**Oil-free rotary vane vacuum pump with speed control**

**Who needs it**
- Builders of packaging, printing, pick-and-place and hold-down machines. They need steady vacuum without oil in the exhaust or oil changes.

**Goals**
- At least 100 m³/h of suction at full speed with an open inlet.
- Continuous work down to 100 mbar absolute.
- The user sets the vacuum by hand, anywhere from 0.5 to 0.8 bar below the room.
- The operator cleans the inlet filters without tools.
- A fitter changes the vanes with hand tools, leaving pipes and motor in place, no more than once in 3,000 running hours.

**Limits**
- Space on the customer's machine: 800 mm long, 400 mm deep, 450 mm high.
- Mass: 110 kg at most, with a lifting point for twice the pump's weight.
- Room air at 5 to 40 °C, dry and dusty. The inlet may stay shut for hours at full speed.
- Noise: 85 dB(A) at 1 m at most.
- No opening at a fan admits a 12 mm test finger (IEC 60529).

**Must fit**
- Inlet pipe from above and exhaust pipe at the rear, both ISO 228 G1.
- Our stock 4 kW motor, IEC 60072 frame 100, flange B5: spigot 180 mm, four M12 on 215 mm, flange 250 mm across, shaft 28 x 60 mm with an 8 mm key.
- The motor is 314 mm long and runs at 870 to 1,750 rpm. Its inverter rises 252 mm above the shaft. Together they weigh 35 kg.

**Business**
- 3,000 pumps a year.
- Factory cost: €1,600 at most, with motor and inverter.

**Our shop**
- We machine and assemble castings; cast and moulded blanks come from outside.
- We can hone bores up to 220 mm long.
- We have no welding shop.

# The design

## What the brief asks of the chamber

100 m³/h at 1,750 rpm is 0.95 litres a turn. I aim for 1.1 litres, or about 116 m³/h swept, to leave room for leaks. At 100 mbar inside, 0.9 bar presses on the rotor: 0.09 N/mm² x 102 x 188 mm = 1.7 kN, shared by two bearings.

The motor gives 4,000 W / 183 rad/s = 22 N m. I size the drive for 27 N m.

The hard case is heat: full speed, inlet shut, a 40 °C room and no oil to carry heat away.

## Choices that the limits settle

| Choice | Option | At the limits | Result |
|---|---|---|---|
| Chamber | 100 mm bore | needs 271 mm of length; we hone 220 | out |
| | 150 mm bore, 120 long | dry tips rub at 13.7 m/s | out |
| | 120 mm bore, 188 long | 11.0 m/s | taken |
| Motor | beside the pump, on a belt | 250 + 155 mm cylinder = 405 mm, before any filter | out |
| | above the pump | 155 + 125 + 252 = 532 mm high | out |
| | in line | 709 mm long | taken |
| Vane slots | radial | 33 mm deep above a 35 mm shaft; 2 mm of vane held after 13 mm of wear | out |
| | leaning, 20 mm off the axis | 12 mm held after the same wear | taken |
| Cooling | separate blower | a second motor to buy and wire | out on cost |
| | fan on the coupling | no extra drive, but less air at low speed | taken |

## Rotor, vanes and the small gaps

The rotor is 101.88 mm across and stands 9 mm off the bore's axis. That leaves 0.06 mm where the two nearly touch. This line faces the filters, 45° below level, so inlet and outlet both open on one flat side of the cylinder.

Four graphite vanes, 46 x 4 mm, run dry. No springs push them. At 870 rpm and fully in, a vane of 0.06 kg still presses outward with 0.06 x 91² x 0.0245 = 12 N, about twenty times its weight. Its stroke is 19 mm, and 25 mm stays in the slot at full reach when new.

Cylinder, covers and rotor are all iron. An aluminium cylinder 115 K warmer would outgrow an iron rotor by 188 x 12e-6 x 115 = 0.26 mm, more than both end gaps together.

A two-row ball bearing locates the rotor at the drive end, where a shim sets the gap to 0.06 mm. The service end has 0.15 mm; a rotor 60 K hotter than the cylinder takes 188 x 11e-6 x 60 = 0.12 mm. It also grows 0.03 mm toward the bore, half of the gap there; bearing play and fits have to be summed against the rest before release. Its roller bearing lets the shaft grow, and comes apart when the cover is drawn off. PTFE-lipped seals keep the bearings' grease out of the chamber.

## Getting rid of the heat

The 250 mm fan draws room air through the end hood, between eleven cast fins and out through mesh on both sides. Two cast baffles keep air from slipping past the fins. I estimate 0.08 m³/s of air and 2.2 kW of heat, which warms the air by about 24 K. The cylinder should then reach about 155 °C. The grease bears 180 °C and the seals 200 °C. But a rotor 60 K hotter would be at 215 °C, above both. Temperatures at the bearings, seal lips, rubber feet and polyurethane filter caps are still to be worked out; where they are too high, the fan must grow or the material change.

## Coupling

Motor hub and fan each carry four 16 mm pins on an 84 mm circle, in a rubber disc 12 mm thick. Each pin carries 27 / (4 x 0.042) = 161 N, or 0.84 MPa on the rubber.

## Filters in front, exhaust out at the rear

One aluminium housing holds two inlet cartridges and, in a room of its own, a separator for vane dust. Both covers close metal to metal on O-rings. At 100 mbar the air holds the filter cover on with about 1.9 kN, so four hand knobs are enough. The exhaust runs under the cylinder to an in-line silencer with a G1 socket.

## Setting the vacuum by hand

A spring holds a disc on a seat of 23 mm mean diameter (415 mm²). Turning the cap moves the seat and changes the spring's load from 38 to 11 N, so the disc opens at 0.92 to 0.26 bar below the room. Each millimetre of lift adds 0.045 bar.

At a stop, air would run back through the pump and a gripped part could fall. A non-return valve with a sprung disc therefore stands on the inlet, ahead of the regulating valve, and takes the pipe from above.

## Lifting and standing

On the cylinder, the eye would need a second sling round the motor for a level lift. It stands on the fan housing instead, within about 10 mm of the centre of mass (estimate), so the pump hangs within about 3° of level. A rib under the housing's roof carries it, from the end wall to a fifth screw in the motor flange. Twice the weight bends this rib with 1.9 kN x 75 x 90 / 165 = 78 N m. Where the thread cuts it, its section modulus is 2,400 mm³, so it sees 32 MPa; grey iron bears about 150.

A push of about 190 N on the inverter starts to tip a pump that stands free (estimate). The buffers therefore have an M8 hole below, 8 mm deep, for screws that come up through its pallet and later through the machine's plate.

## Materials and processes at 3,000 a year

| Pieces | Material | Process | What it asks |
|---|---|---|---|
| Cylinder | cast iron | sand cast, bored, honed | fins along the pull, draft |
| Rotor | ductile iron | turned from bar, slotted, ground | slots open at both ends |
| Vanes | graphite | milled from plate | one section |
| End covers | cast iron | sand cast, bored, ground | seats and dowel holes in one set-up |
| Fan housing, motor flange, fan, motor hub | cast iron | sand cast, machined | draft, even walls |
| Bearing caps; shaft-end discs | cast iron; steel C45 | turned | plain profiles |
| Filter housing, filter cover, lower cover, fan hood, back panel | aluminium A380 | pressure die cast | thin walls, draft |
| Connection block | aluminium A356 | gravity die cast | thick walls at pipe threads |
| Cylinder hood, end hood, knobs, valve sleeve and cap | PA6-GF30 | injection moulded | even walls, draft |
| Valve base, spindle, disc | brass C360 | turned | thread reliefs |
| Valve spring | spring steel | coiled | closed ends |
| Mesh | steel DC01 | punched | webs wider than the sheet is thick |
| Port gasket | silicone | die cut | webs wide enough to cut |
| Block gasket, coupling disc | rubber NBR | die cut | plain outlines |

Aluminium for the filter housing serves the mass limit. Casting the fan housing and motor flange avoids welding.

Bought: motor, inverter, bearings, seals, shim, cartridges, silencer, exhaust pipe, non-return valve, O-rings, eye bolt, buffers and fasteners.

## Order of assembly

1. Put the rotor, with its roller bearing's inner ring, into the cylinder; slide in the vanes.
2. Fit the drive cover, shim, ball bearing and cap, then the service cover with its seal, rollers and cap.
3. Bolt on the fan housing; add fan, coupling disc, motor flange and motor.
4. Fit the port gasket, filter housing and connection block, then the cartridges, covers and valve.
5. Close the hoods; add silencer, non-return valve, eye and buffers. Bolt the pump to its pallet, then add the inverter.

To change vanes, a fitter removes four hood screws and six cover screws. Two threaded holes jack the cover off its dowels.

## Check against the brief

| Target | Verdict |
|---|---|
| 100 m³/h | 116 swept; delivered flow to be tested |
| 100 mbar, continuous | to be tested; I estimate that leaks take 1.1 of 3.5 g/s |
| Set 0.5 to 0.8 bar by hand | met: opens at 0.26 to 0.92; 3 mm of lift raises the low end to 0.40 |
| Filters without tools | met: four knobs |
| Vanes with hand tools, pipes and motor in place | met where the end hood's side is open: ten screws; missed with a wall there at the 800 mm limit, as a 188 mm vane finds 44 + 91 = 135 mm |
| 3,000 h between vane changes | to be tested; 13 mm of wear allowed |
| 800 x 400 x 450 mm | met by the pump alone: 709 x 353 x 398, over knobs and silencer; missed with a wall behind: 353 + 100 for air = 453 mm deep, or with one at either end: 709 + 100 = 809 mm long |
| 110 kg | met: 97 kg |
| Lifting point for twice the weight | met: 194 kg needed, eye rated 230 kg for a pull along its axis; it stands above the centre of mass, so the pull stays within about 3° of that axis |
| 5 to 40 °C, dust, inlet shut | to be tested, also with dusty fins; 155 °C estimated; the cartridges filter all the chamber's air, the valve's too |
| 85 dB(A) | to be tested |
| 12 mm finger | met: mesh holes 8 mm square, louvres 7.6 mm wide, motor cowl slots 6 mm |
| G1 pipes, stock motor | met: G1 sockets on top and at the rear; 180.1 mm recess for the spigot, four M12 on 215 mm, hub 28 x 60 mm with 8 mm keyway |
| Honed length 220 mm, no welding | met: 188 mm, no welds |
| €1,600 | not costed, which has to be done before release; the coupling fan, springless vanes and one mesh for both sides serve it |

Weak spots:
- If the non-return valve leaks, a gripped part could fall after a stop. Its holding time and the flow it costs have to be tested.
- The pump needs about 100 mm of free space to walls for its air, and 145 mm beyond the end hood for drawing out a vane. Which sides of the space can the buyer leave open?

Open points, none of them settled by the model below:
- Non-return valve: its tests hold up release.
- Space for air and for drawing out the vanes: the buyer's answer is needed before release too.
- Temperatures, running gaps with bearing play and fits, and cost: to be worked out before release.

design.py (build123d, millimetres) builds the pieces and their assembly, and ends with product, the parts list, where each made piece names the folder of its shop programs. Its other words: bodies: what moves as one, the first standing still; joins: how the copies of a body hold; joints: a tree, each at 0 in the pose drawn; holds_by: the pair that keeps a setting, or hand, or load; stops: copies that meet at the end of a range; followers: pushed along until they touch; springs: their two ends; cables: drawn only; order: each copy with the way it comes from, and how far; show: about six seconds of the product at work; carries: the load of its use; yearly: how many are made in a year; spec: the ratings, loads, sizes and flows of such a product. Part 1 of 3:

FILE: design.py
from math import cos, hypot, radians, sin, sqrt, tan

from build123d import *

# The shaft runs along x; x = 0 is the fan housing's wall, and the filters face -y.

DRAFT = 1
GASKET, GASKET_GAP = 2, 1.6  # as cut, and squeezed
TIGHT, EASY = 0.015, 0.02  # reamed under size for a pressed pin, over size for a sliding one
PITCH = {4: 0.7, 5: 0.8, 6: 1, 8: 1.25, 10: 1.5, 12: 1.75}
G1, G1_PITCH, G1_CORE, G1_RELIEF = 33.25, 2.309, 30.75, 30  # ISO 228 G1

# Pumping unit: it draws 1.1 litres a turn
AXIS_Y, AXIS_Z = 15, 146
BORE, OFFSET = 120, 9
TIP_GAP, END_GAP, GROWTH_GAP, VANE_PLAY = 0.06, 0.06, 0.15, 0.1  # cold; the rotor grows toward the service end
OFFSET_ANGLE = 45  # the rotor seals low on the filter side, between outlet and inlet
BORE_Y, BORE_Z = AXIS_Y + OFFSET * cos(radians(OFFSET_ANGLE)), AXIS_Z + OFFSET * sin(radians(OFFSET_ANGLE))
CYL_FROM, CYL_TO = -11, 177
BARREL_D, FLANGE_D, FLANGE_L = 138, 155, 24
BOLT_CIRCLE, DOWEL_D, DOWEL_L, DOWEL_SLOT = 138, 6, 20, 8
DOWEL_HOLE = DOWEL_D - TIGHT
FIN_ROWS = range(-4, 7)  # from the bore's axis up
FIN_PITCH, FIN_ROOT, FIN_REACH, FIN_X, SPINE = 16, 9, 135, (22, 172), 12
TOP_BAFFLE_X, TOP_BAFFLE_Z, LOW_BAFFLE_X, LOW_BAFFLE_Z, BAFFLE_REACH = (29, 38), (271, 255), (134.5, 145.5), (24, 90), 131
INLETS_X, INLET_Z = [(40, 76), (112, 148)], (142, 206)
OUTLETS_X, OUTLET_Z, OUTLET_EDGE, OUTLET_REACH = [(46, 82), (106, 142)], (75, 90), 101, 45
PORTS = [(xs, INLET_Z) for xs in INLETS_X] + [(xs, OUTLET_Z) for xs in OUTLETS_X]
PORT_X, PORT_Z = 10, (68, 214)
PORT_SCREWS, STOP_BORE, STOP_D = [(24, 80), (163, 80), (24, 132), (95, 132), (163, 132), (95, 200), (163, 200)], 9, 15
EYE, EYE_RIB_W, EYE_RIB_Z = (-90, 17, 300), 30, 277  # on the fan housing, above the centre of mass, with a rib under it
HOOD_PAD = (19, 47), -26  # its x, and the y that it reaches
HOOD_POSTS, HOOD_REST = (40, 135), 275.2
FOOT_D, FOOT_H, FOOT_BAR, REAR_FOOT_D, REAR_FOOT_H = 30, 15, 16, 40, 25
SOCKET_D, SOCKET_L = 14, 8  # the tapped sockets under the feet
FRONT_FEET, REAR_FEET = [(130, -38), (130, 80)], [(-205, -77), (-205, 140)]
ROTOR_D = BORE - 2 * (OFFSET + TIP_GAP)
VANES, VANE_L, VANE_H, VANE_T, VANE_BEVEL, VANE_LAND = 4, CYL_TO - CYL_FROM - VANE_PLAY, 46, 4, 30, 0.5
SLOT_W, SLOT_SIDE, SLOT_ROOT = 4.1, 20, 0.5  # the slots lean forward, SLOT_SIDE off the axis
BEARING_D, BEARING_OD, BEARING_W = 30, 62, 23.8  # ISO 15, 3206: two rows of balls locate the rotor
ROLLER_D, ROLLER_OD, ROLLER_W, ROLLER_RACE, ROLLER = 25, 52, 15, 31.5, 7.5  # ISO 15, NU205: it parts when the service cover is drawn off
SHIM_D, SHIM = 42, 0.5  # DIN 988; its thickness is chosen to set END_GAP
SEAL_D, SEAL_OD, SEAL_W, SEAL_CHAMFER, LEAD_L = 35, 47, 7, 1, 2
COVER_T, COVER_LIP, COVER_HUB_D, COVER_PAD, SEAT = 12, 3, 88, 22, 11
COVER_BORE, MOUNT_CIRCLE, SPOT, SPOT_D = 36, 104, 1.5, 20
DRIVE_H, SERVICE_H = SEAT + BEARING_W, SEAT + ROLLER_W
CAP_D, CAP_T, CAP_CIRCLE, CAP_RECESS, CAP_BORE, CAP_DRAW, CAP_THREAD = 86, 6, 75, 54, 40, 0.5, 12
SERVICE_CAP_T, SERVICE_RECESS_D, SERVICE_RECESS = 8.5, 44, 5.5
CLAMP_D, CLAMP_T, RETAINER_D, RETAINER_T = 38, 5, 31, 4

# Fan and coupling
SHAFT_D, KEY_B, KEY_H, KEY_L, KEY_SINK, KEYWAY = 28, 8, 7, 32, 4, 17.3  # DIN 6885
FAN_X, FAN_D, FAN_PLATE, BLADES, BLADE_H, BLADE_T = -100, 250, 5, 12, 46, 6
FAN_HUB_D, FAN_NOSE_D, PIN_FLANGE_D, PIN_FLANGE_T = 52, 38, 120, 13
FAN_L = CYL_FROM - DRIVE_H - FAN_X
SHAFT_END, KEY_X = FAN_X + 1, FAN_X + 20
PINS, PIN_D, PIN_L, PIN_CIRCLE = 4, 16, 26, 84
DISC_D, DISC_BORE, DISC_T, DISC_HOLE = 124, 44, 12, PIN_D - 0.4
HUB_X, HUB_L, HUB_SCREW = FAN_X - DISC_T - 2, 60, 36  # the hub stands on the motor shaft's shoulder

# Fan housing and its side hoods
HALF_W, ARCH_R, CROWN, FLOOR = 165, 690, 303, 7
FAN_BOX_Y, FAN_BOX_L, IRON_WALL = (-92, 155), 165, 6
BEAM_W, BEAM_Z = 30, (28, 266)  # the housing's inside
WELL_D, WELL_L, SPIDER_T, SPIDER_D, SPOKE_W = 200, COVER_PAD - CYL_FROM, 8, 126, 16
MOTOR_X = -174
FLANGE_T, FLANGE_BACK, FLANGE_BOSS, LUG_T, LUG_W = -FAN_BOX_L - MOTOR_X, MOTOR_X + 1, 19, 14, 28
FLANGE_SCREWS = [(-81, 286), (144, 278), (-81, 14.5), (144, 14.5), (EYE[1], 291)]  # the motor flange's fixing; the last one holds the eye's rib
FLANGE_DOWELS, LOOSE_DOWEL_HOLE = [(-68, 280), (131, 14.5)], 6.3  # the second hole leaves room for the pitch to stray
SIDE_X, SIDE_WALL = MOTOR_X / 2, 3
SIDE_SCREWS = [(x, z) for x in (-42, 42) for z in (17.5, 274)]
MESH_Z, MESH_PITCH, MESH_HOLE, MESH_COUNT, MESH_SIZE, MESH_T = 149, 9.6, 8, (13, 22), (148, 232), 1
WINDOW = (124, 211)
RIVETS = [(x, MESH_Z + z) for x in (-68.5, 68.5) for z in (-110.5, 0, 110.5)]

# Motor: IEC 60072 frame 100, flange B5
MOTOR_D, MOTOR_L, COWL_L = 196, 314, 114
B5_D, B5_T, B5_SPIGOT, B5_RECESS, B5_CIRCLE, MOTOR_SHAFT_L, MOTOR_COLLAR = 250, 13, 180, 180.1, 215, 60, 35
INVERTER_X, INVERTER_Z = -329, 261
INVERTER_L, INVERTER_W, INVERTER_H, LID_H, LID_R = 254, 176, 116, 21, 900
TERMINAL_X = 30  # the motor's terminal box, from the inverter's middle
INVERTER_SCREWS = [(TERMINAL_X + x, y) for x in (-38, 38) for y in (-38, 38)]
POLES = [TERMINAL_X + x for x in (-15, -5, 5, 15)]  # three phases and earth
STRIP_Y, STRIP_Z, GLAND_Z, GLANDS_X, GLAND_H = 30, 70, 99, (TERMINAL_X, 62), 27

# Filter housing and covers
FRONT_Y, BACK_Y, LEFT, RIGHT, LOW_RIGHT = -142, -58, 0.5, 220.5, 215
BOTTOM, BAND_Z, TOP, PAD_Z = 9, 72, 220, 218
WALL, BACK_WALL, RIM, ROOM_R = 4.5, 5.5, 5.5, 4.5
INLET_FLOOR, LID_X, LID_Z = 117, (33.5, 154.5), (BOTTOM, 99)  # the outsides of the two rooms
CORD, CORD_GROOVE_W, CORD_GROOVE = 2.5, 3, 1.95  # O-rings in the rims
PORT_Y = BACK_Y + GASKET_GAP
FILTER_COVER_H, APRON_H, APRON_WALL, LID_WALL, LID_LAND = HALF_W + FRONT_Y, 16, 3, 4, 6
LOWER_COVER_H, EAR_T, EAR_W, EAR_Z, LOWER_THREAD = 12, 5.5, 12, 54, 18
LOWER_SCREWS = [(LID_X[0] - EAR_W / 2, EAR_Z), (LID_X[1] + EAR_W / 2, EAR_Z)]
STUDS = [(x, z) for x in (24, 197) for z in (107, 196.5)]
BOSS_H, STUD_L, WASHER_D = 19, 105, 14
CARTRIDGES, CARTRIDGE_D, SEPARATOR, SEPARATOR_D = [(58, 160), (130, 160)], 68, (84, 44), 54
CARTRIDGE_L, SPIGOT_D, SPIGOT_GRIP, SPIGOT_H, BEAD_D, BEAD_H, PRESS_Z, PASSAGE_D = 82, 39, 0.3, 16, 44, 2, 1.6, 32
EXHAUST_D, EXHAUST_H, EXHAUST_TAP = 43, 8, 18
PIPE_L, PIPE_BORE, PIPE_THREAD, SILENCER_D, SILENCER_L = 150, 27, 14, 40, 100  # the exhaust leaves through the hood's far side
DIMPLE, DIMPLE_D, DIMPLE_DEPTH = (-110.5, 48), 12, 0.8
GROOVE_TOP, GROOVE_PITCH, GROOVE_W = 201.5, 12.85, 7.6
GROOVE_Z = [GROOVE_TOP - GROOVE_PITCH * k for k in range(10)]
KNOB_D, KNOB_H = 32, 16
INSERT_HOLE, INSERT_L, INSERT_DRAFT = {5: 6.4, 6: 8}, {5: 9.5, 6: 10}, 0.6  # tapered heat-set inserts, 0.7 larger over their knurls

# Connection block and regulating valve
BLOCK_Z, BLOCK_TOP, BLOCK_Y, BLOCK_ROOF = PAD_Z, 278, -107, 6.5
BLOCK_LEAN = 22
FACE_LEAN, BACK_LEAN = BLOCK_LEAN + DRAFT, BLOCK_LEAN - DRAFT
BLOCK_SCREWS, BLOCK_SINK, BLOCK_RIB = [(11, -67), (75.5, -67), (140, -67), (204.5, -76)], 5, 11
POCKET_X, POCKET_Y, POCKET_R = (130, 211.5), -101.5, 8  # the gasket's pocket in the block's foot
INLET, INLET_L, INLET_TAP, INLET_PAD, DOWNCOMER = (173, -56.5), 16, 21, 31, (173, -80)  # the inlet's thread and passage
NONRETURN_D, NONRETURN_H, NONRETURN_ROOM, NONRETURN_DISC = 46, 60, 39, 29  # the valve on the inlet
VALVE_X, BLIND_X, BLIND_D, BLIND_DEPTH, VALVE_Z, VALVE_THREAD = 178, 44, 42, 1, 249, 14
HEX_AF, HEX_H, VALVE_D, VALVE_H = 50, 5, 47, 33
BONDED_ID, BONDED_WEB, BONDED_OD, BONDED_T, BONDED_LIP = 33.89, 37.1, 42.8, 3.38, 0.51  # bonded seal G1
VALVE_SPOT_D, VALVE_SPOT, RELIEF_W, VALVE_BORE, CHAMBER_Z, VALVE_FLOOR = 44, 2.8, 4, 22, 3, -10
SPINDLE_D, SPINDLE_PITCH, SPINDLE_THREAD, NECK_D, NECK_L, COLLAR_H = 35, 1.5, 10, 29, 12, 2.5  # the valve's inside
SEAT_Z, SEAT_BORE, SEAT_D, SHANK_D, SHANK_L, STEM_D = 12, 22, 24, 12, 30.5, 6
POPPET_D, POPPET_T, SPRING_D, SPRING_WIRE = 24.5, 2.5, 25, 1.7
SPRING_L = SEAT_Z - POPPET_T - VALVE_FLOOR
SLEEVE_D, SLEEVE_TOP, KNOB_WALL, SLEEVE_GAP = 54, 53, 2.5, 1.5
SLEEVE_WINDOWS, SLEEVE_SPOKE = (29, 42), 5  # under the cap
PEG_D, PEG_L, PEG_Z, PEG_SINK = 4, 8, 15, 4
VALVE_CAP_D, VALVE_CAP_H, VALVE_CAP_Z = 48, 18.5, 53.5

# Cylinder hood and end hood
HOOD_L, HOOD_WALL, HOOD_DRAFT, HOOD_CROWN, BELLY, BELLY_R = 192, 3, 0.5, 279.5, 4.5, 1000
END_H, END_BAND, HOOD_FRAME = 23, RIGHT - HOOD_L, 12
END_SCREWS = [(-23, 266), (151.5, 249), (-21, 18), (151.5, 30)]
LOUVRE_Y, FOOT_HOLE, EXHAUST_HOLE = (-38, 72), FOOT_D + 3, SILENCER_D + 2
VENT_Z, VENT_L = [GROOVE_TOP - GROOVE_PITCH * k for k in range(-1, 13)], 18  # more louvres in the far side
HOOD_GAP = 1  # to the castings round it

LOW = (Align.CENTER, Align.CENTER, Align.MIN)
HIGH = (Align.CENTER, Align.CENTER, Align.MAX)
CUT = Mode.SUBTRACT


def slope(angle):
    return tan(radians(angle))


def ring_of(d, count, start=0, centre=(0, 0)):
    """Points on a circle."""
    angles = [radians(start + 360 * k / count) for k in range(count)]
    return [(centre[0] + d / 2 * cos(a), centre[1] + d / 2 * sin(a)) for a in angles]


def facing(point, way):
    return Location(Plane(point, z_dir=way))


def level(points, z, way=1):
    """Places at height z that look up, or down."""
    return [facing((*p, z), (0, 0, way)) for p in points]


def rect(xs, ys, r=0):
    with BuildSketch() as sketch:
        with Locations((sum(xs) / 2, sum(ys) / 2)):
            Rectangle(xs[1] - xs[0], ys[1] - ys[0])
        if r:
            fillet(sketch.vertices(), r)
    return sketch.sketch


def drafted(sketch, z0, z1, r=0, angle=DRAFT):
    """The sketch at z0, narrowing on its way to z1, where its edge has the radius r."""
    root = Plane((0, 0, z0), z_dir=(0, 0, z1 - z0))
    with BuildPart() as body:
        extrude(Pos(0, 0, z0) * sketch, abs(z1 - z0), dir=root.z_dir)
        draft(body.faces() - body.faces().filter_by(Plane.XY), root, angle)
        if r:
            fillet(body.edges().group_by(Axis.Z)[-1 if z1 > z0 else 0], r)
    return body.part


def bosses(points, d, z0, z1, angle=DRAFT, mode=Mode.ADD):
    """Round bosses, d across at z1, that widen toward their roots at z0."""
    h = abs(z1 - z0)
    with Locations(*level(points, z0, 1 if z1 > z0 else -1)):
        Cone(d / 2 + h * slope(angle), d / 2, h, align=LOW, mode=mode)


def drill(places, d, depth):
    with Locations(*places):
        Cylinder(d / 2, depth, align=HIGH, mode=CUT)


def tap(places, m, depth):
    """A blind thread, drilled three pitches deeper."""
    drill(places, m, depth)
    drill(places, tap_drill(m), depth + 3 * PITCH[m])


def tap_drill(m):
    return round(m - PITCH[m] + 0.01, 1)


def blend(part, z, r=3):
    """Rounds the inside corners at height z."""
    fillet([edge for edge in part.edges() if abs(edge.bounding_box().min.Z - z) + edge.bounding_box().size.Z < 0.01 and edge.is_interior], r)


def turned(*profile):
    """A half section (radius, z), revolved about Z."""
    with BuildPart() as body:
        with BuildSketch(Plane.XZ):
            Polygon(*profile, align=None)
        revolve(axis=Axis.Z)
    return body.part


# ---------------------------------------------------------------- pumping unit
# The cylinder lies along Z with its origin on the bore's axis; X is the product's y.
def on_cylinder(x, y, z):
    return y - BORE_Y, z - BORE_Z, x


def sideways(xs, zs, reach, r=3, angle=DRAFT):
    """A pad of the cylinder, drawn from its parting plane."""
    return Plane.YZ * drafted(rect([z - BORE_Z for z in zs], xs, r), 0, reach, angle=angle)


def hood_side(x):
    """y of the cylinder hood's far side."""
    return HALF_W - (x - HOOD_GAP) * slope(HOOD_DRAFT)


CYLINDER_SCREWS, CYLINDER_DOWELS = ring_of(BOLT_CIRCLE, 6, OFFSET_ANGLE), ring_of(BOLT_CIRCLE, 2, OFFSET_ANGLE + 90)
POST_ENDS = [(x, hood_side(x) - HOOD_WALL - 0.03, BORE_Z) for x in HOOD_POSTS]


def cylinder_ports(reach):
    """Inlets and outlets, cored from the port face into the bore; the draft narrows an outlet to the size of the housing's."""
    low, high = OUTLET_Z[0] - 1.5, OUTLET_Z[1] + 1.5
    return ([sideways(xs, INLET_Z, -reach, 6) for xs in INLETS_X] + [sideways(xs, (low, high), -reach, 6) for xs in OUTLETS_X]
            + [sideways(xs, (low, OUTLET_EDGE), -OUTLET_REACH, 6) for xs in OUTLETS_X])


def between(xs):
    """All that lies between two ends with draft."""
    (first, last), lean = xs, HALF_W * slope(DRAFT)
    with BuildPart() as body:
        with BuildSketch(Plane.XZ):
            Polygon((0, first), (HALF_W, first + lean), (HALF_W, last - lean), (0, last), (-HALF_W, last - lean), (-HALF_W, first + lean), align=None)
        extrude(amount=HALF_W, both=True)
    return body.part


def cylinder_fins():
    """They lie along the pull: nine on the barrel's far side, and two above it on a spine."""
    barrel, heights = BARREL_D / 2, [row * FIN_PITCH for row in FIN_ROWS]
    with BuildPart() as fins:
        with BuildSketch(Plane.XY.offset(FIN_X[0])) as section:
            Circle(barrel)
            add(rect((0, SPINE), (0, heights[-1])))
            with Locations(*[Location((0, height), -90) for height in heights]):
                Trapezoid(FIN_ROOT, FIN_REACH, 90 - DRAFT, align=(Align.CENTER, Align.MIN))
            fillet([v for v in section.vertices() if abs(hypot(v.X, v.Y) - barrel) < 0.01 or abs(v.X - SPINE) < 0.01], 2.5)
        extrude(amount=FIN_X[1] - FIN_X[0])
        add(between(FIN_X), mode=Mode.INTERSECT)
    with BuildPart() as baffle:  # keeps the air from passing over the fins
        with BuildSketch(Plane.XY.offset(TOP_BAFFLE_X[0])):
            Polygon((0, heights[-1]), (BAFFLE_REACH, heights[-1]), (BAFFLE_REACH, TOP_BAFFLE_Z[1] - BORE_Z), (0, TOP_BAFFLE_Z[0] - BORE_Z), align=None)
        extrude(amount=TOP_BAFFLE_X[1] - TOP_BAFFLE_X[0])
        add(between(TOP_BAFFLE_X), mode=Mode.INTERSECT)
    return [fins.part, baffle.part]


def cylinder_casting(stock=3):
    """Solid."""
    barrel, flange = BARREL_D / 2, FLANGE_D / 2
    first, last = CYL_FROM - stock - 1.5, CYL_TO + stock + 1.5
    foot_x = FRONT_FEET[0][0]
    with BuildPart() as casting:
        add(turned((0, first), (flange, first), (flange, CYL_FROM + FLANGE_L), (barrel, CYL_FROM + FLANGE_L + 8),
                   (barrel, CYL_TO - FLANGE_L - 8), (flange, CYL_TO - FLANGE_L), (flange, last), (0, last)))
        add(between((first, last)), mode=Mode.INTERSECT)
        add(cylinder_fins())
        for reach in (PORT_Y - BORE_Y - stock, 8):
            add(sideways((PORT_X, last), (PORT_Z[0] - 1.5, PORT_Z[1] + 1.5), reach, 8))
        add(sideways(HOOD_PAD[0], (PORT_Z[1] - 8, HOOD_REST + stock), HOOD_PAD[1] - BORE_Y))  # bears the hood when one leans on it
        for reach in (-75, 75):
            add(sideways((foot_x - 17, foot_x + 17), (FOOT_H - stock, FOOT_H + FOOT_BAR), reach))
        for reach in (-75, BAFFLE_REACH):  # the foot's web keeps the air from passing under the fins
            add(sideways(LOW_BAFFLE_X, LOW_BAFFLE_Z, reach))
        for x, y, _ in POST_ENDS:
            with Locations(facing((barrel - 6, 0, x), (1, 0, 0))):
                Cone(7.5, 6, y - BORE_Y - barrel + 6 + stock, align=LOW)
    return casting.part


def make_cylinder():
    with BuildPart() as cylinder:
        add(cylinder_casting())
        add(cylinder_ports(90), mode=CUT)
        low, high = on_cylinder(CYL_FROM, PORT_Y, FOOT_H), on_cylinder(CYL_TO, HALF_W, HOOD_REST)
        with Locations(low):
            Box(*(b - a for a, b in zip(low, high)), align=Align.MIN, mode=Mode.INTERSECT)
        drill(level([(0, 0)], CYL_TO), BORE, CYL_TO - CYL_FROM)
        for z, way in ((CYL_FROM, -1), (CYL_TO, 1)):
            tap(level(CYLINDER_SCREWS, z, way), 8, 16)
            drill(level(CYLINDER_DOWELS, z, way), DOWEL_HOLE, DOWEL_L / 2 + 2)
        tap([facing(on_cylinder(x, PORT_Y, z), (-1, 0, 0)) for x, z in PORT_SCREWS], 8, 13)
        drill([facing(on_cylinder(x, y, FOOT_H), (0, -1, 0)) for x, y in FRONT_FEET], 8, FOOT_BAR + 1)
        drill([facing(on_cylinder(x, y + 10, z), (1, 0, 0)) for x, y, z in POST_ENDS], 20, 10)
        tap([facing(on_cylinder(*end), (1, 0, 0)) for end in POST_ENDS], 5, 12)
    return cylinder.part


DRIVE_SHOULDER, SERVICE_SHOULDER = CYL_FROM - SEAT + SHIM, CYL_TO + SEAT
ROTOR_STEPS = [  # diameter, from, to
    (SHAFT_D, SHAFT_END, CYL_FROM - DRIVE_H + 0.5),
    (BEARING_D + 0.01, CYL_FROM - DRIVE_H + 0.5, DRIVE_SHOULDER),
    (SEAL_D, DRIVE_SHOULDER, CYL_FROM + END_GAP),
    (ROTOR_D, CYL_FROM + END_GAP, CYL_TO - GROWTH_GAP),
    (SEAL_D, CYL_TO - GROWTH_GAP, SERVICE_SHOULDER),
    (ROLLER_D + 0.01, SERVICE_SHOULDER, CYL_TO + SERVICE_H - 0.5),
]
ROTOR_END, END_THREAD = ROTOR_STEPS[-1][2], 15
LEAD_ANGLES = {1: 15, -1: 30}  # the cones that the seals' lips climb, by the way that they go on


def make_rotor():
    r = SEAL_D / 2
    with BuildPart() as rotor:
        for d, z0, z1 in ROTOR_STEPS:
            with Locations((0, 0, z0)):
                Cylinder(d / 2, z1 - z0, align=LOW)
        ends = rotor.edges().filter_by(GeomType.CIRCLE).group_by(Axis.Z)
        chamfer(ends[0] + ends[-1], 1)
        for z, way in ((DRIVE_SHOULDER, 1), (SERVICE_SHOULDER, -1)):
            add(turned((r - LEAD_L * slope(LEAD_ANGLES[way]), z), (r, z), (r, z + way * LEAD_L)), mode=CUT)
        with BuildSketch(Plane.XY.offset(CYL_FROM)):
            with PolarLocations(0, VANES):
                add(rect((SLOT_ROOT, ROTOR_D), (SLOT_SIDE - SLOT_W / 2, SLOT_SIDE + SLOT_W / 2)))
        extrude(amount=CYL_TO - CYL_FROM, mode=CUT)
        with BuildSketch(Plane.YZ.offset(SHAFT_D / 2 - KEY_SINK)):
            with Locations((0, KEY_X)):
                SlotOverall(KEY_L, KEY_B, rotation=90)
        extrude(amount=KEY_H, mode=CUT)
        tap(level([(0, 0)], SHAFT_END, -1) + level([(0, 0)], ROTOR_END), 6, END_THREAD)
    return rotor.part


def make_vane():
    """The high edge leads."""
    heel = VANE_H - (VANE_T - VANE_LAND) * slope(VANE_BEVEL)
    with BuildPart() as vane:
        with BuildSketch():
            Polygon((0, 0), (VANE_H, 0), (VANE_H, VANE_LAND), (heel, VANE_T), (0, VANE_T), align=None)
        extrude(amount=VANE_L)
    return vane.part


def vane_root(k):
    """How far out vane k stands when its tip lies on the bore."""
    turn = radians(OFFSET_ANGLE - 360 * k / VANES)
    across = SLOT_SIDE - VANE_T / 2 + VANE_LAND - OFFSET * sin(turn)
    return OFFSET * cos(turn) + sqrt((BORE / 2) ** 2 - across**2) - VANE_H - 0.02


# The end covers have their origin on the shaft's axis, in the running face; the bore's axis lies along +X.
COVER_SCREWS, COVER_DOWELS = ring_of(BOLT_CIRCLE, 6, 0, (OFFSET, 0)), ring_of(BOLT_CIRCLE, 2, 90, (OFFSET, 0))
JACKS, CAP_SCREWS, MOUNT_SCREWS = ring_of(BOLT_CIRCLE, 2, 30, (OFFSET, 0)), ring_of(CAP_CIRCLE, 3), ring_of(MOUNT_CIRCLE, 6, 30)


def cover_sizes(drive):
    """A cover's height, and its bearing's seat."""
    return (DRIVE_H, BEARING_OD) if drive else (SERVICE_H, ROLLER_OD)


def cover_casting(drive, stock=2):
    top = cover_sizes(drive)[0] + stock
    with BuildPart() as casting:
        bosses([(OFFSET, 0)], FLANGE_D - 0.6, -stock, COVER_T + SPOT)
        bosses([(0, 0)], COVER_HUB_D + 2 * stock * drive, COVER_T - 1, top, 2)
        with PolarLocations(0, 6, 30):  # pads for the fan housing, or ribs
            add(drafted(rect((30, 61), (-9, 9), 8.5), COVER_T, COVER_PAD + stock, angle=2) if drive else drafted(rect((40, 55), (-4, 4), 3), COVER_T, COVER_PAD - 2, angle=3))
        blend(casting, COVER_T + SPOT)
        bosses([(0, 0)], COVER_BORE - 2 * stock - 1, top, -stock, 2, CUT)
        bosses([(0, 0)], SEAL_OD - 2 * stock - 1, top, COVER_LIP + stock, 2, CUT)
        blend(casting, COVER_LIP + stock, 2)
    return casting.part


def end_cover(drive):
    height, seat_d = cover_sizes(drive)
    top = level([(0, 0)], height)
    with BuildPart() as cover:
        add(cover_casting(drive))
        split(bisect_by=Plane.XY)
        split(bisect_by=Plane.XY.offset(height), keep=Keep.BOTTOM)
        drill(top, seat_d, height - SEAT)
        drill(top, SEAL_OD, height - COVER_LIP)
        drill(top, COVER_BORE, height)
        bosses([(0, 0)], SEAL_OD, SEAT, SEAT - SEAL_CHAMFER, 30, CUT)  # the seal's lead-in
        drill(level(COVER_SCREWS, COVER_T + SPOT), SPOT_D, SPOT)
        drill(level(COVER_SCREWS, COVER_T), 9, COVER_T)
        with BuildSketch():  # a hole for one dowel, and a slot toward it for the other
            with Locations(COVER_DOWELS[0]):
                Circle((DOWEL_D + EASY) / 2)
            with Locations(COVER_DOWELS[1]):
                SlotOverall(DOWEL_SLOT, DOWEL_D + EASY, rotation=90)
        extrude(amount=COVER_T + SPOT, mode=CUT)
        tap(level(CAP_SCREWS, height), 5, CAP_THREAD)
        if drive:  # spigot and pads for the fan housing
            with BuildSketch(Plane.XY.offset(COVER_PAD)):
                Circle(FLANGE_D / 2)
                Circle(COVER_HUB_D / 2 - 0.015, mode=CUT)
            extrude(amount=height, mode=CUT)
            tap(level(MOUNT_SCREWS, COVER_PAD), 8, 14)
        else:
            drill(level(JACKS, 0, -1), 8, COVER_T + SPOT)
    return cover.part


def make_drive_cover():
    return end_cover(True)


def make_service_cover():
    return end_cover(False)


def make_drive_cap():
    """Clamps the locating bearing's outer ring; its rim stays clear of the cover."""
    with BuildPart() as cap:
        add(turned((CAP_RECESS / 2, 0), (BEARING_OD / 2 - 0.5, 0), (BEARING_OD / 2 - 0.5, CAP_DRAW), (CAP_D / 2, CAP_DRAW), (CAP_D / 2, CAP_T),
                   (CAP_BORE / 2, CAP_T), (CAP_BORE / 2, 1), (CAP_RECESS / 2, 1)))
        drill(level(CAP_SCREWS, CAP_T), 5.5, CAP_T)
    return cap.part


def make_service_cap():
    """Clamps the roller bearing's outer ring, and shuts in its grease."""
    with BuildPart() as cap:
        add(turned((0, SERVICE_RECESS), (SERVICE_RECESS_D / 2, SERVICE_RECESS), (SERVICE_RECESS_D / 2, 0), (ROLLER_OD / 2 - 0.5, 0), (ROLLER_OD / 2 - 0.5, CAP_DRAW),
                   (CAP_D / 2, CAP_DRAW), (CAP_D / 2, SERVICE_CAP_T), (0, SERVICE_CAP_T)))
        drill(level(CAP_SCREWS, SERVICE_CAP_T), 5.5, SERVICE_CAP_T)
    return cap.part


CLAMP_SINK, RETAINER_CONE = 13.44, 0.8  # ISO 10642 M6; the cone that leads the rollers onto their ring


def end_disc(d, thickness, cone=0):
    with BuildPart() as disc:
        add(turned((3.3, 0), (d / 2, 0), (d / 2 - cone, thickness), (CLAMP_SINK / 2, thickness), (3.3, thickness - CLAMP_SINK / 2 + 3.3)))
    return disc.part


def make_clamping_disc():
    return end_disc(CLAMP_D, CLAMP_T)


def make_retaining_disc():
    """Holds the roller bearing's inner ring; the rollers and the seal pass over it."""
    return end_disc(RETAINER_D, RETAINER_T, RETAINER_CONE)


# ---------------------------------------------------------------- fan and coupling
def keyed_bore(length):
    with BuildPart() as bore:
        with BuildSketch():
            Circle(SHAFT_D / 2 + 0.01)
            add(rect((0, KEYWAY), (-KEY_B / 2, KEY_B / 2)))
        extrude(amount=length)
    return bore.part


FAN_PINS, HUB_PINS = ring_of(PIN_CIRCLE, PINS, 180 / PINS), ring_of(PIN_CIRCLE, PINS)


def fan_casting(stock=2):
    with BuildPart() as casting:
        bosses([(0, 0)], FAN_D, -stock, FAN_PLATE, 3)
        bosses([(0, 0)], PIN_FLANGE_D, 0, PIN_FLANGE_T, 3)
        bosses([(0, 0)], FAN_HUB_D, 0, BLADE_H, 3)
        bosses([(0, 0)], FAN_NOSE_D + 2 * stock, 0, FAN_L + stock, 2)
        with PolarLocations(0, BLADES):
            add(drafted(rect((PIN_FLANGE_D / 2 - 4, FAN_D / 2 - 4), (-BLADE_T / 2, BLADE_T / 2), 2), 1, BLADE_H))
        blend(casting, FAN_PLATE)
        blend(casting, PIN_FLANGE_T, 2)
    return casting.part


def make_fan():
    with BuildPart() as fan:
        add(fan_casting())
        split(bisect_by=Plane.XY)
        split(bisect_by=Plane.XY.offset(FAN_L), keep=Keep.BOTTOM)
        with BuildSketch(Plane.XY.offset(BLADE_H + 1)):
            Circle(FAN_HUB_D / 2)
            Circle(FAN_NOSE_D / 2, mode=CUT)
        extrude(amount=FAN_L, mode=CUT)
        add(keyed_bore(FAN_L), mode=CUT)
        drill(level(FAN_PINS, PIN_FLANGE_T), PIN_D - TIGHT, PIN_FLANGE_T)
    return fan.part


def hub_casting(stock=2):
    with BuildPart() as casting:
        bosses([(0, 0)], PIN_FLANGE_D, -stock, PIN_FLANGE_T, 3)
        bosses([(0, 0)], FAN_HUB_D, 0, HUB_L + stock)
        blend(casting, PIN_FLANGE_T)
    return casting.part


def make_motor_hub():
    with BuildPart() as hub:
        add(hub_casting())
        split(bisect_by=Plane.XY)
        split(bisect_by=Plane.XY.offset(HUB_L), keep=Keep.BOTTOM)
        add(keyed_bore(HUB_L), mode=CUT)
        drill(level(HUB_PINS, PIN_FLANGE_T), PIN_D - TIGHT, PIN_FLANGE_T)
        drill([facing((FAN_HUB_D / 2 + 1, 0, HUB_SCREW), (1, 0, 0))], 6, FAN_HUB_D / 2 - KEYWAY + 2)
    return hub.part


def make_coupling_disc():
    with BuildPart() as disc:
        with BuildSketch():
            Circle(DISC_D / 2)
            Circle(DISC_BORE / 2, mode=CUT)
            with PolarLocations(PIN_CIRCLE / 2, 2 * PINS):
                Circle(DISC_HOLE / 2, mode=CUT)
        extrude(amount=DISC_T)
    return disc.part


# ---------------------------------------------------------------- fan housing
# Pieces that are drawn along the shaft have X, Y, Z = the product's y, z, x.
def arched(ys, floor, crown):
    with BuildSketch() as sketch:
        with Locations((0, crown - ARCH_R)):
            Circle(ARCH_R)
        add(rect(ys, (floor, crown + 1)), mode=Mode.INTERSECT)
    return sketch.sketch


AXIS = [(AXIS_Y, AXIS_Z)]
SPIDER_SCREWS = ring_of(MOUNT_CIRCLE, 6, OFFSET_ANGLE + 30, *AXIS)
MOTOR_SCREWS = ring_of(B5_CIRCLE, 4, 45, *AXIS)
CLAMP_HOLES = [(AXIS_Y + y, AXIS_Z + z) for y in (-85, 85) for z in (-95, 95)]  # they hold the casting on the mill
SIDE_HOLES = [((y, z, SIDE_X + x), (way, 0, 0)) for y, way in zip(FAN_BOX_Y, (-1, 1)) for x, z in SIDE_SCREWS]


def fan_room():
    with BuildSketch() as room:
        add(arched((FAN_BOX_Y[0] + BEAM_W, FAN_BOX_Y[1] - BEAM_W), FLOOR + IRON_WALL, CROWN - IRON_WALL))
        add(rect((FAN_BOX_Y[0] - 20, FAN_BOX_Y[1] + 20), BEAM_Z))
        fillet(room.vertices(), 4)
    return room.sketch


def eye_rib():
    """It runs under the roof, from the wall to the motor flange, and carries the eye."""
    y, half, rise = EYE[1], EYE_RIB_W / 2, CROWN - EYE_RIB_Z
    with BuildSketch() as rib:
        Polygon((y - half, EYE_RIB_Z), (y + half, EYE_RIB_Z), (y + half + rise, CROWN), (y - half - rise, CROWN), align=None)
    return rib.sketch


def fan_core(rim):
    """The room of the fan, round the well."""
    with BuildPart() as core:
        add(drafted(fan_room(), rim, -IRON_WALL))
        bosses(AXIS, WELL_D + 2 * IRON_WALL - 3, -1, -WELL_L - SPIDER_T - SPOT, 2, CUT)
        fillet(core.edges().group_by(Axis.Z)[-1], 3)
        add(drafted(eye_rib(), 0, rim - 1), mode=CUT)
    return core.part


def fan_housing_casting(stock=2):
    """A cup that is open toward the motor and to both sides, with a well that carries the drive cover."""
    front, back = FAN_BOX_Y
    rim, side = -FAN_BOX_L - stock, stock + 3
    with BuildSketch() as windows:
        with Locations(*AXIS):
            Circle(WELL_D / 2 - 6)
            Circle(SPIDER_D / 2, mode=CUT)
            with PolarLocations(0, 3, OFFSET_ANGLE + 30, 180):
                Rectangle(WELL_D, SPOKE_W, mode=CUT)
        fillet(windows.vertices(), 6)
    with BuildPart() as casting:
        add(drafted(arched((front - side, back + side), FLOOR, CROWN), rim, 0))
        add(fan_core(rim), mode=CUT)
        bosses(AXIS, WELL_D - 4, 0, stock - WELL_L, 2, CUT)
        blend(casting, stock - WELL_L)
        bosses(AXIS, COVER_HUB_D - 2 * stock - 1, stock - WELL_L, -WELL_L - SPIDER_T - SPOT, 2, CUT)
        add([drafted(window, stock - WELL_L, -WELL_L - SPIDER_T - SPOT, angle=2) for window in windows.faces()], mode=CUT)
    return casting.part


def make_fan_housing():
    with BuildPart() as housing:
        add(fan_housing_casting())
        with Locations((FAN_BOX_Y[0], 0, -FAN_BOX_L)):
            Box(FAN_BOX_Y[1] - FAN_BOX_Y[0], 2 * CROWN, FAN_BOX_L, align=Align.MIN, mode=Mode.INTERSECT)
        drill(level(AXIS, 0), SPIDER_D + 4, WELL_L)
        drill(level(AXIS, -WELL_L - SPIDER_T), SPIDER_D + 4, SPOT)
        drill(level(AXIS, 0), COVER_HUB_D, WELL_L + SPIDER_T)
        drill(level(CLAMP_HOLES, 0), 9, IRON_WALL)
        drill(level(SPIDER_SCREWS, -WELL_L), 9, SPIDER_T)
        tap(level(FLANGE_SCREWS, -FAN_BOX_L, -1), 8, 14)
        drill([facing((EYE[1], CROWN, EYE[0]), (0, 1, 0))], 28, CROWN - EYE[2])  # the eye's seat
        tap([facing((EYE[1], EYE[2], EYE[0]), (0, 1, 0))], 10, 20)
        drill(level(FLANGE_DOWELS, -FAN_BOX_L, -1), DOWEL_HOLE, DOWEL_L / 2 + 2)
        tap([facing(*hole) for hole in SIDE_HOLES], 5, 12)
    return housing.part


def motor_flange_casting(stock=2):
    front, back = FAN_BOX_Y[0] + 0.4, FAN_BOX_Y[1] - 0.4  # clear of the side hoods
    with BuildPart() as casting:
        add(drafted(arched((front, back), FLOOR, CROWN), -FAN_BOX_L + stock, FLANGE_BACK))
        with BuildPart():  # the pad for the motor
            bosses(AXIS, B5_D - 4, FLANGE_BACK, MOTOR_X - stock, 10)
            add(drafted(arched((front + 0.2, back), FLOOR, CROWN), FLANGE_BACK, MOTOR_X - stock), mode=Mode.INTERSECT)
        bosses(MOTOR_SCREWS, 25, -FAN_BOX_L, MOTOR_X + FLANGE_BOSS, 2)
        for x, y in REAR_FEET:
            add(drafted(rect((y - LUG_W / 2, y + LUG_W / 2), (REAR_FOOT_H - stock, REAR_FOOT_H + LUG_T + 1), 3), FLANGE_BACK, x - REAR_FOOT_D / 2))
        blend(casting, FLANGE_BACK, 2)
        bosses(AXIS, B5_SPIGOT - 2 * stock - 1, MOTOR_X - stock, -FAN_BOX_L + stock, 2, CUT)
    return casting.part


def make_motor_flange():
    with BuildPart() as flange:
        add(motor_flange_casting())
        with BuildSketch(Plane.XY.offset(-FAN_BOX_L)):  # the joint face
            with Locations(*AXIS):
                Circle(2 * HALF_W)
                Circle(B5_D / 2, mode=CUT)
        extrude(amount=5, mode=CUT)
        drill(level(AXIS, MOTOR_X), B5_D, 3)
        drill(level(AXIS, MOTOR_X, -1), B5_RECESS, FLANGE_T + 2)
        drill(level(MOTOR_SCREWS, MOTOR_X, -1), 12, FLANGE_BOSS)
        drill(level(FLANGE_SCREWS, -FAN_BOX_L), 9, FLANGE_T)
        drill(level(FLANGE_DOWELS[:1], -FAN_BOX_L), DOWEL_D + EASY, FLANGE_T)
        drill(level(FLANGE_DOWELS[1:], -FAN_BOX_L), LOOSE_DOWEL_HOLE, FLANGE_T)
        for x, y in REAR_FEET:
            with Locations((y, REAR_FOOT_H, MOTOR_X - 10)):
                Box(40, 10, 60, align=(Align.CENTER, Align.MAX, Align.MAX), mode=CUT)
        drill([facing((y, REAR_FOOT_H, x), (0, -1, 0)) for x, y in REAR_FEET], 8, LUG_T + 2)
    return flange.part


# The side hoods stand on the fan housing's side faces: X along the shaft, Y up, Z outward.
def side_place(side):
    return Location(Plane((SIDE_X, FAN_BOX_Y[side > 0], 0), x_dir=(-side, 0, 0), z_dir=(0, side, 0)))


def side_depth(side):
    return HALF_W - abs(FAN_BOX_Y[side > 0])


def under_arch(side, inset):
    """All that lies under the fan housing's top, seen from a side hood."""
    vault = drafted(arched((-200, 200), -50, CROWN - inset + 0.3), -FAN_BOX_L - 19, 19)
    return side_place(side).inverse() * Plane.YZ.location * vault


def side_hood_casting(side):
    depth, wall, half = side_depth(side), SIDE_WALL, -SIDE_X
    with BuildSketch() as plan:
        add(rect((wall - half, half - wall), (FLOOR + 2 + wall, CROWN + 20), 3))
    with BuildPart() as room:
        add(drafted(plan.sketch, 0, depth - wall))
        for x, z in SIDE_SCREWS:  # channels that carry the screws
            reach = (z - 8, CROWN + 30) if z > MESH_Z else (-10, z + 8)
            channel = (z - 4.4, CROWN + 10) if z > MESH_Z else (FLOOR + 2 + wall, z + 4.4)
            add(drafted(rect((x - 8, x + 8), reach, 6), depth, 0), mode=CUT)
            if depth > 20:
                add(drafted(rect((x - 4.4, x + 4.4), channel, 3), 0, depth - 9))
        add(under_arch(side, wall), mode=Mode.INTERSECT)
    with BuildPart() as hood:
        add(drafted(rect((-half, half), (FLOOR + 2, CROWN + 20), 4), 0, depth, 1.5))
        add(under_arch(side, 0), mode=Mode.INTERSECT)
        add(room.part, mode=CUT)
        blend(hood, depth - wall, 1)
        add(drafted(rect((-WINDOW[0] / 2 - 1, WINDOW[0] / 2 + 1), (MESH_Z - WINDOW[1] / 2 - 1, MESH_Z + WINDOW[1] / 2 + 1), 2), depth, depth - wall, angle=18), mode=CUT)
        bosses(SIDE_SCREWS, 9.5, depth, depth - 5, 3, CUT)
    return hood.part


def side_hood(side):
    depth = side_depth(side)
    with BuildPart() as hood:
        add(side_hood_casting(side))
        drill(level(SIDE_SCREWS, depth), 5.5, 10)
        drill(level(RIVETS, depth), 3.1, SIDE_WALL)
    return hood.part


def make_fan_hood():
    return side_hood(-1)


def make_back_panel():  # on the far side
    return side_hood(1)


def make_mesh():
    with BuildPart() as mesh:
        with BuildSketch():
            Rectangle(*MESH_SIZE)
            with GridLocations(MESH_PITCH, MESH_PITCH, *MESH_COUNT):
                Rectangle(MESH_HOLE, MESH_HOLE, mode=CUT)
            with Locations(*[(x, z - MESH_Z) for x, z in RIVETS]):
                Circle(3.1 / 2, mode=CUT)
        extrude(amount=MESH_T)
    return mesh.part


# ---------------------------------------------------------------- filter housing
# These pieces have X, Y = the product's x, z, and Z toward the front from their own gasket face.
DEPTH = BACK_Y - FRONT_Y
INSIDE, BACK_STOCK = BACK_WALL - DEPTH, 0.5
INLET_ROOM = (LEFT + RIM, RIGHT - RIM), (INLET_FLOOR + RIM, TOP - RIM)
EXHAUST_ROOM = (LID_X[0] + RIM, LID_X[1] - RIM), (LID_Z[0] + RIM, LID_Z[1] - RIM)
EARS = (LOWER_SCREWS[0][0] - EAR_W / 2, LOWER_SCREWS[1][0] + EAR_W / 2), (EAR_Z - EAR_W / 2, EAR_Z + EAR_W / 2)
TOP_PINS = BLOCK_SCREWS + [(BLOCK_SCREWS[-1][0], BACK_Y - 9)]  # the last one only cores out its rib
DIMPLE_AT = facing((LOW_RIGHT, DIMPLE[1], FRONT_Y - DIMPLE[0]), (1, 0, 0))


def round_room(room, by):
    """A room's outline, grown."""
    return rect(*[(low - by, high + by) for low, high in room], ROOM_R + by)


def housing_rooms():
    """The inlet room and the exhaust room have rims of their own; the room between them is open to the air"""
    left, right = LEFT + WALL, LOW_RIGHT - WALL
    with BuildSketch() as spare:
        Polygon((left, BOTTOM + WALL), (right, BOTTOM + WALL), (right, BAND_Z - 1), (RIGHT - WALL, BAND_Z + 3), (RIGHT - WALL, INLET_FLOOR), (left, INLET_FLOOR), align=None)
        add([rect(LID_X, (-LID_Z[1], LID_Z[1]), ROOM_R + RIM), rect(*EARS)], mode=CUT)
        fillet([v for v in spare.vertices() if not BAND_Z + 3 < v.Y < INLET_FLOOR], 3)
    return [rect(*INLET_ROOM, ROOM_R), rect(*EXHAUST_ROOM, ROOM_R), spare.sketch]


def housing_outline():
    with BuildSketch() as outline:
        Polygon((LEFT, BOTTOM), (LOW_RIGHT, BOTTOM), (LOW_RIGHT, BAND_Z - 3), (RIGHT, BAND_Z + 1), (RIGHT, TOP), (LEFT, TOP), align=None)
        fillet(outline.vertices().group_by(Axis.Y)[-1].sort_by(Axis.X)[-1], 5)
        fillet(outline.vertices().group_by(Axis.Y)[0] + [outline.vertices().sort_by_distance((LEFT, TOP, 0))[0]], 3)
    return outline.sketch


def filter_housing_casting(stock=BACK_STOCK):
    with BuildPart() as casting:
        add(drafted(housing_outline(), stock, -DEPTH - stock))
        add([drafted(room, stock, INSIDE, 1) for room in housing_rooms()], mode=CUT)
        bosses(STUDS, 12, INSIDE - 1, INSIDE + BOSS_H, 1.5)
        bosses(CARTRIDGES + [SEPARATOR], BEAD_D, INSIDE - 1, INSIDE + BEAD_H, 10)  # beads that sink into the soft end caps
        bosses(CARTRIDGES + [SEPARATOR], SPIGOT_D + SPIGOT_GRIP, INSIDE - 1, INSIDE + SPIGOT_H)
        chamfer(casting.edges().filter_by_position(Axis.Z, INSIDE + SPIGOT_H - 0.01, INSIDE + SPIGOT_H + 0.01).filter_by(lambda edge: edge.length > SPIGOT_D), 1)
        blend(casting, INSIDE, 0.6)
        bosses(STUDS, 3.6, INSIDE + BOSS_H, INSIDE + 3, 1.5, CUT)
        bosses(LOWER_SCREWS, 3.8, stock, -LOWER_THREAD, 1.5, CUT)
        bosses(LOWER_SCREWS, 8, -DEPTH - stock, -LOWER_THREAD, 1, CUT)  # cores out the columns from behind
        for x, y in BLOCK_SCREWS:
            low = PAD_Z - 19.5 if x > STUDS[-1][0] else PAD_Z - 17  # the last rib runs into a stud's boss
            add(drafted(rect((x - 5 if x > 20 else LEFT + 3, x + 5), (low, PAD_Z), 3), INSIDE - 1, FRONT_Y - y + 5, angle=1.5))
        with Locations(*[facing((x, TOP, FRONT_Y - y), (0, -1, 0)) for x, y in TOP_PINS]):
            Cone(1.95, 1.6, 14, align=LOW, mode=CUT)
        bosses([SEPARATOR], EXHAUST_D, 1 - DEPTH, -DEPTH - EXHAUST_H - stock, 3)
        bosses(CARTRIDGES, PASSAGE_D - 1, -DEPTH - stock, INSIDE + SPIGOT_H, 2, CUT)
        bosses([SEPARATOR], G1_CORE - 3, -DEPTH - EXHAUST_H - stock, INSIDE + SPIGOT_H, 2, CUT)
        for xs in OUTLETS_X:
            add(drafted(rect(xs, OUTLET_Z, 4), -DEPTH - stock, INSIDE + 0.5, angle=3), mode=CUT)
        with Locations(DIMPLE_AT * Pos(0, 0, (FRONT_Y - DIMPLE[0] - stock) * slope(DRAFT) - DIMPLE_DEPTH)):
            Cone(DIMPLE_D / 2 - 0.2, DIMPLE_D / 2 + 0.3, 2, align=LOW, mode=CUT)
    return casting.part


def make_filter_housing():
    with BuildPart() as housing:
        add(filter_housing_casting())
        split(bisect_by=Plane.XY, keep=Keep.BOTTOM)
        with BuildSketch():  # grooves for the O-rings
            for room in (INLET_ROOM, EXHAUST_ROOM):
                add(round_room(room, (RIM + CORD_GROOVE_W) / 2))
                add(round_room(room, (RIM - CORD_GROOVE_W) / 2), mode=CUT)
        extrude(amount=-CORD_GROOVE, mode=CUT)
        with Locations((0, PORT_Z[0] - 1, -DEPTH)):  # port face
            Box(2 * RIGHT, TOP, 2, align=(Align.MIN, Align.MIN, Align.MAX), mode=CUT)
        with Locations((0, PAD_Z, FRONT_Y - BLOCK_Y + 1)):  # pad for the block
            Box(2 * RIGHT, 5, DEPTH, align=(Align.MIN, Align.MIN, Align.MAX), mode=CUT)
        tap(level(STUDS, INSIDE + BOSS_H), 6, 15)
        drill(level(LOWER_SCREWS, 0), 6, LOWER_THREAD)
        drill(level(PORT_SCREWS, -DEPTH, -1), 9, BACK_WALL)
        exhaust = level([SEPARATOR], -DEPTH - EXHAUST_H, -1)
        drill(level([SEPARATOR], -DEPTH - EXHAUST_H), EXHAUST_D + 4, 1)
        drill(exhaust, G1_CORE, EXHAUST_H + BACK_WALL + SPIGOT_H)
        drill(exhaust, G1, EXHAUST_TAP)  # ISO 228 G1
        tap([facing((x, PAD_Z, FRONT_Y - y), (0, 1, 0)) for x, y in BLOCK_SCREWS], 5, 12)
        drill([facing((DOWNCOMER[0], PAD_Z, FRONT_Y - DOWNCOMER[1]), (0, 1, 0))], PASSAGE_D, 7)
    return housing.part


def groove_cutters(xs, z, depth=1):
    """The ten grooves that run across the filter cover and the end hood."""
    with BuildPart() as grooves:
        with BuildSketch(Plane.YZ.offset(xs[0])):
            with Locations(*[(height, z) for height in GROOVE_Z]):
                Trapezoid(GROOVE_W + 2 * depth, 2 * depth, 45, rotation=180)
        extrude(amount=xs[1] - xs[0])
    return grooves.part


def press_rings(points, z0, z1):
    """Rings that press the cartridges onto their seats."""
    bosses(points, BEAD_D, z0, z1, 3)
    bosses(points, SPIGOT_D - 2 * abs(z1 - z0) * slope(3), z1, z0, 3, CUT)


def filter_cover_casting(stock=0.5):
    """A ribbed lid over the inlet room, and a plain apron that hides the lower cover."""
    inside = FILTER_COVER_H - LID_WALL
    with BuildPart() as casting:
        add(drafted(rect((LEFT, RIGHT), (BAND_Z, TOP), 5), -stock, FILTER_COVER_H, 2.5))
        add(drafted(rect((LEFT, LOW_RIGHT), (BOTTOM, BAND_Z + 10), 3), -stock, APRON_H, 2))
        add(drafted(rect((LEFT + LID_LAND, RIGHT - LID_LAND), (INLET_FLOOR + LID_LAND, TOP - LID_LAND), 5), -stock, inside, 1.5, 2), mode=CUT)
        add(drafted(rect((LEFT + LID_WALL, RIGHT - LID_WALL), (BAND_Z + LID_WALL, INLET_FLOOR), 3), -stock, inside, 1.5, 2), mode=CUT)
        add(drafted(rect((LEFT + LID_WALL, LOW_RIGHT - LID_WALL), (0, BAND_Z + 20), 3), -stock, APRON_H - APRON_WALL, 1.5, 2), mode=CUT)
        press_rings(CARTRIDGES, inside, PRESS_Z)
        blend(casting, inside, 1)
        bosses(STUDS, 15, inside + 1, inside - 4, 10)
        bosses(STUDS, 5, inside - 4, inside - 0.5, 45, CUT)  # cones that find the studs
        add(groove_cutters((-1, RIGHT + 1), FILTER_COVER_H), mode=CUT)
        bosses(STUDS, WASHER_D + 0.6, FILTER_COVER_H, FILTER_COVER_H - GASKET_GAP, 10, CUT)
    return casting.part


def make_filter_cover():
    with BuildPart() as cover:
        add(filter_cover_casting())
        split(bisect_by=Plane.XY)
        drill(level(STUDS, FILTER_COVER_H), 6.6, FILTER_COVER_H)
    return cover.part


def lower_cover_casting(stock=0.5):
    inside = LOWER_COVER_H - LID_WALL
    with BuildPart() as casting:
        add(drafted(round_room(EXHAUST_ROOM, RIM), -stock, LOWER_COVER_H, 2))
        add(drafted(rect(*EARS, 3), -stock, EAR_T, angle=3))
        add(drafted(rect(*EXHAUST_ROOM, ROOM_R), -stock, inside, 1.5, 3), mode=CUT)
        press_rings([SEPARATOR], inside, PRESS_Z)
        blend(casting, inside, 1)
    return casting.part


def make_lower_cover():  # it shuts the exhaust room, under the filter cover's apron
    with BuildPart() as cover:
        add(lower_cover_casting())
        split(bisect_by=Plane.XY)
        drill(level(LOWER_SCREWS, EAR_T), 6.6, EAR_T)
    return cover.part


def make_port_gasket():
    """Narrow webs that the screws can squeeze; each hole grips a ground ring that stops them."""
    windows = [((37, 82), (96, 136)), ((108, 150), (96, 136)), ((82, 106), (145, 186)), ((17, 34), (145, 208)), ((154, 170), (145, 186))]
    with BuildPart() as gasket:
        with BuildSketch():
            add(rect((PORT_X + 1, CYL_TO - 1), PORT_Z, 6))
            add([rect(xs, zs, 5) for xs, zs in PORTS + windows], mode=CUT)
            with Locations(*PORT_SCREWS):
                Circle(STOP_D / 2 - 0.2, mode=CUT)
        extrude(amount=GASKET)
    return gasket.part


def make_knob():
    hub, hole, depth = WASHER_D / 2, INSERT_HOLE[6] / 2, KNOB_H - 3.5
    with BuildPart() as knob:
        add(turned((0, KNOB_H - 0.6), (8, KNOB_H - 0.6), (8.6, KNOB_H), (KNOB_D / 2 - 0.4, KNOB_H), (KNOB_D / 2, 2), (KNOB_D / 2 - KNOB_WALL, 2),
                   (KNOB_D / 2 - KNOB_WALL - 0.5, KNOB_H - 3), (hub + 0.3, KNOB_H - 3), (hub, 0), (hole, 0), (hole - depth * slope(INSERT_DRAFT), depth), (0, depth)))
        fillet(knob.edges().filter_by(GeomType.CIRCLE).group_by(Axis.Z)[-1].sort_by(SortBy.RADIUS)[-1], 3)
        for z in (KNOB_H - 3, depth):
            blend(knob, z, 0.5)
        with PolarLocations(KNOB_D / 2 + 2.3, 16, 180 / 16):  # grip
            Cone(2.6, 3.1, KNOB_H, align=LOW, mode=CUT)
    return knob.part


# ---------------------------------------------------------------- connection block
# The block has the product's axes and stands on Z = 0; it is drawn from its die along its slope.
BLOCK_H = BLOCK_TOP - BLOCK_Z
FACE_WAY = (0, -cos(radians(FACE_LEAN)), sin(radians(FACE_LEAN)))

def on_face(x):
    """A point on the sloping face, at the valve's height."""
    return x, BLOCK_Y + (VALVE_Z - BLOCK_Z) * slope(FACE_LEAN), VALVE_Z - BLOCK_Z


def leaning(xs, ys, z0, z1, r, angle=DRAFT):
    """A body that covers xs, ys at Z = 0 and leans with the block."""
    with BuildPart() as body:
        for z in (z0, z1):
            side = z * slope(angle)
            with BuildSketch(Plane.XY.offset(z)):
                add(rect((xs[0] + side, xs[1] - side), (ys[0] + z * slope(BLOCK_LEAN + angle), ys[1] + z * slope(BLOCK_LEAN - angle)), r))
        loft(ruled=True)
    return body.part


BLOCK_ROOM = (LEFT + WALL + 0.8, LOW_RIGHT - WALL), (BLOCK_Y + WALL, BACK_Y - WALL)
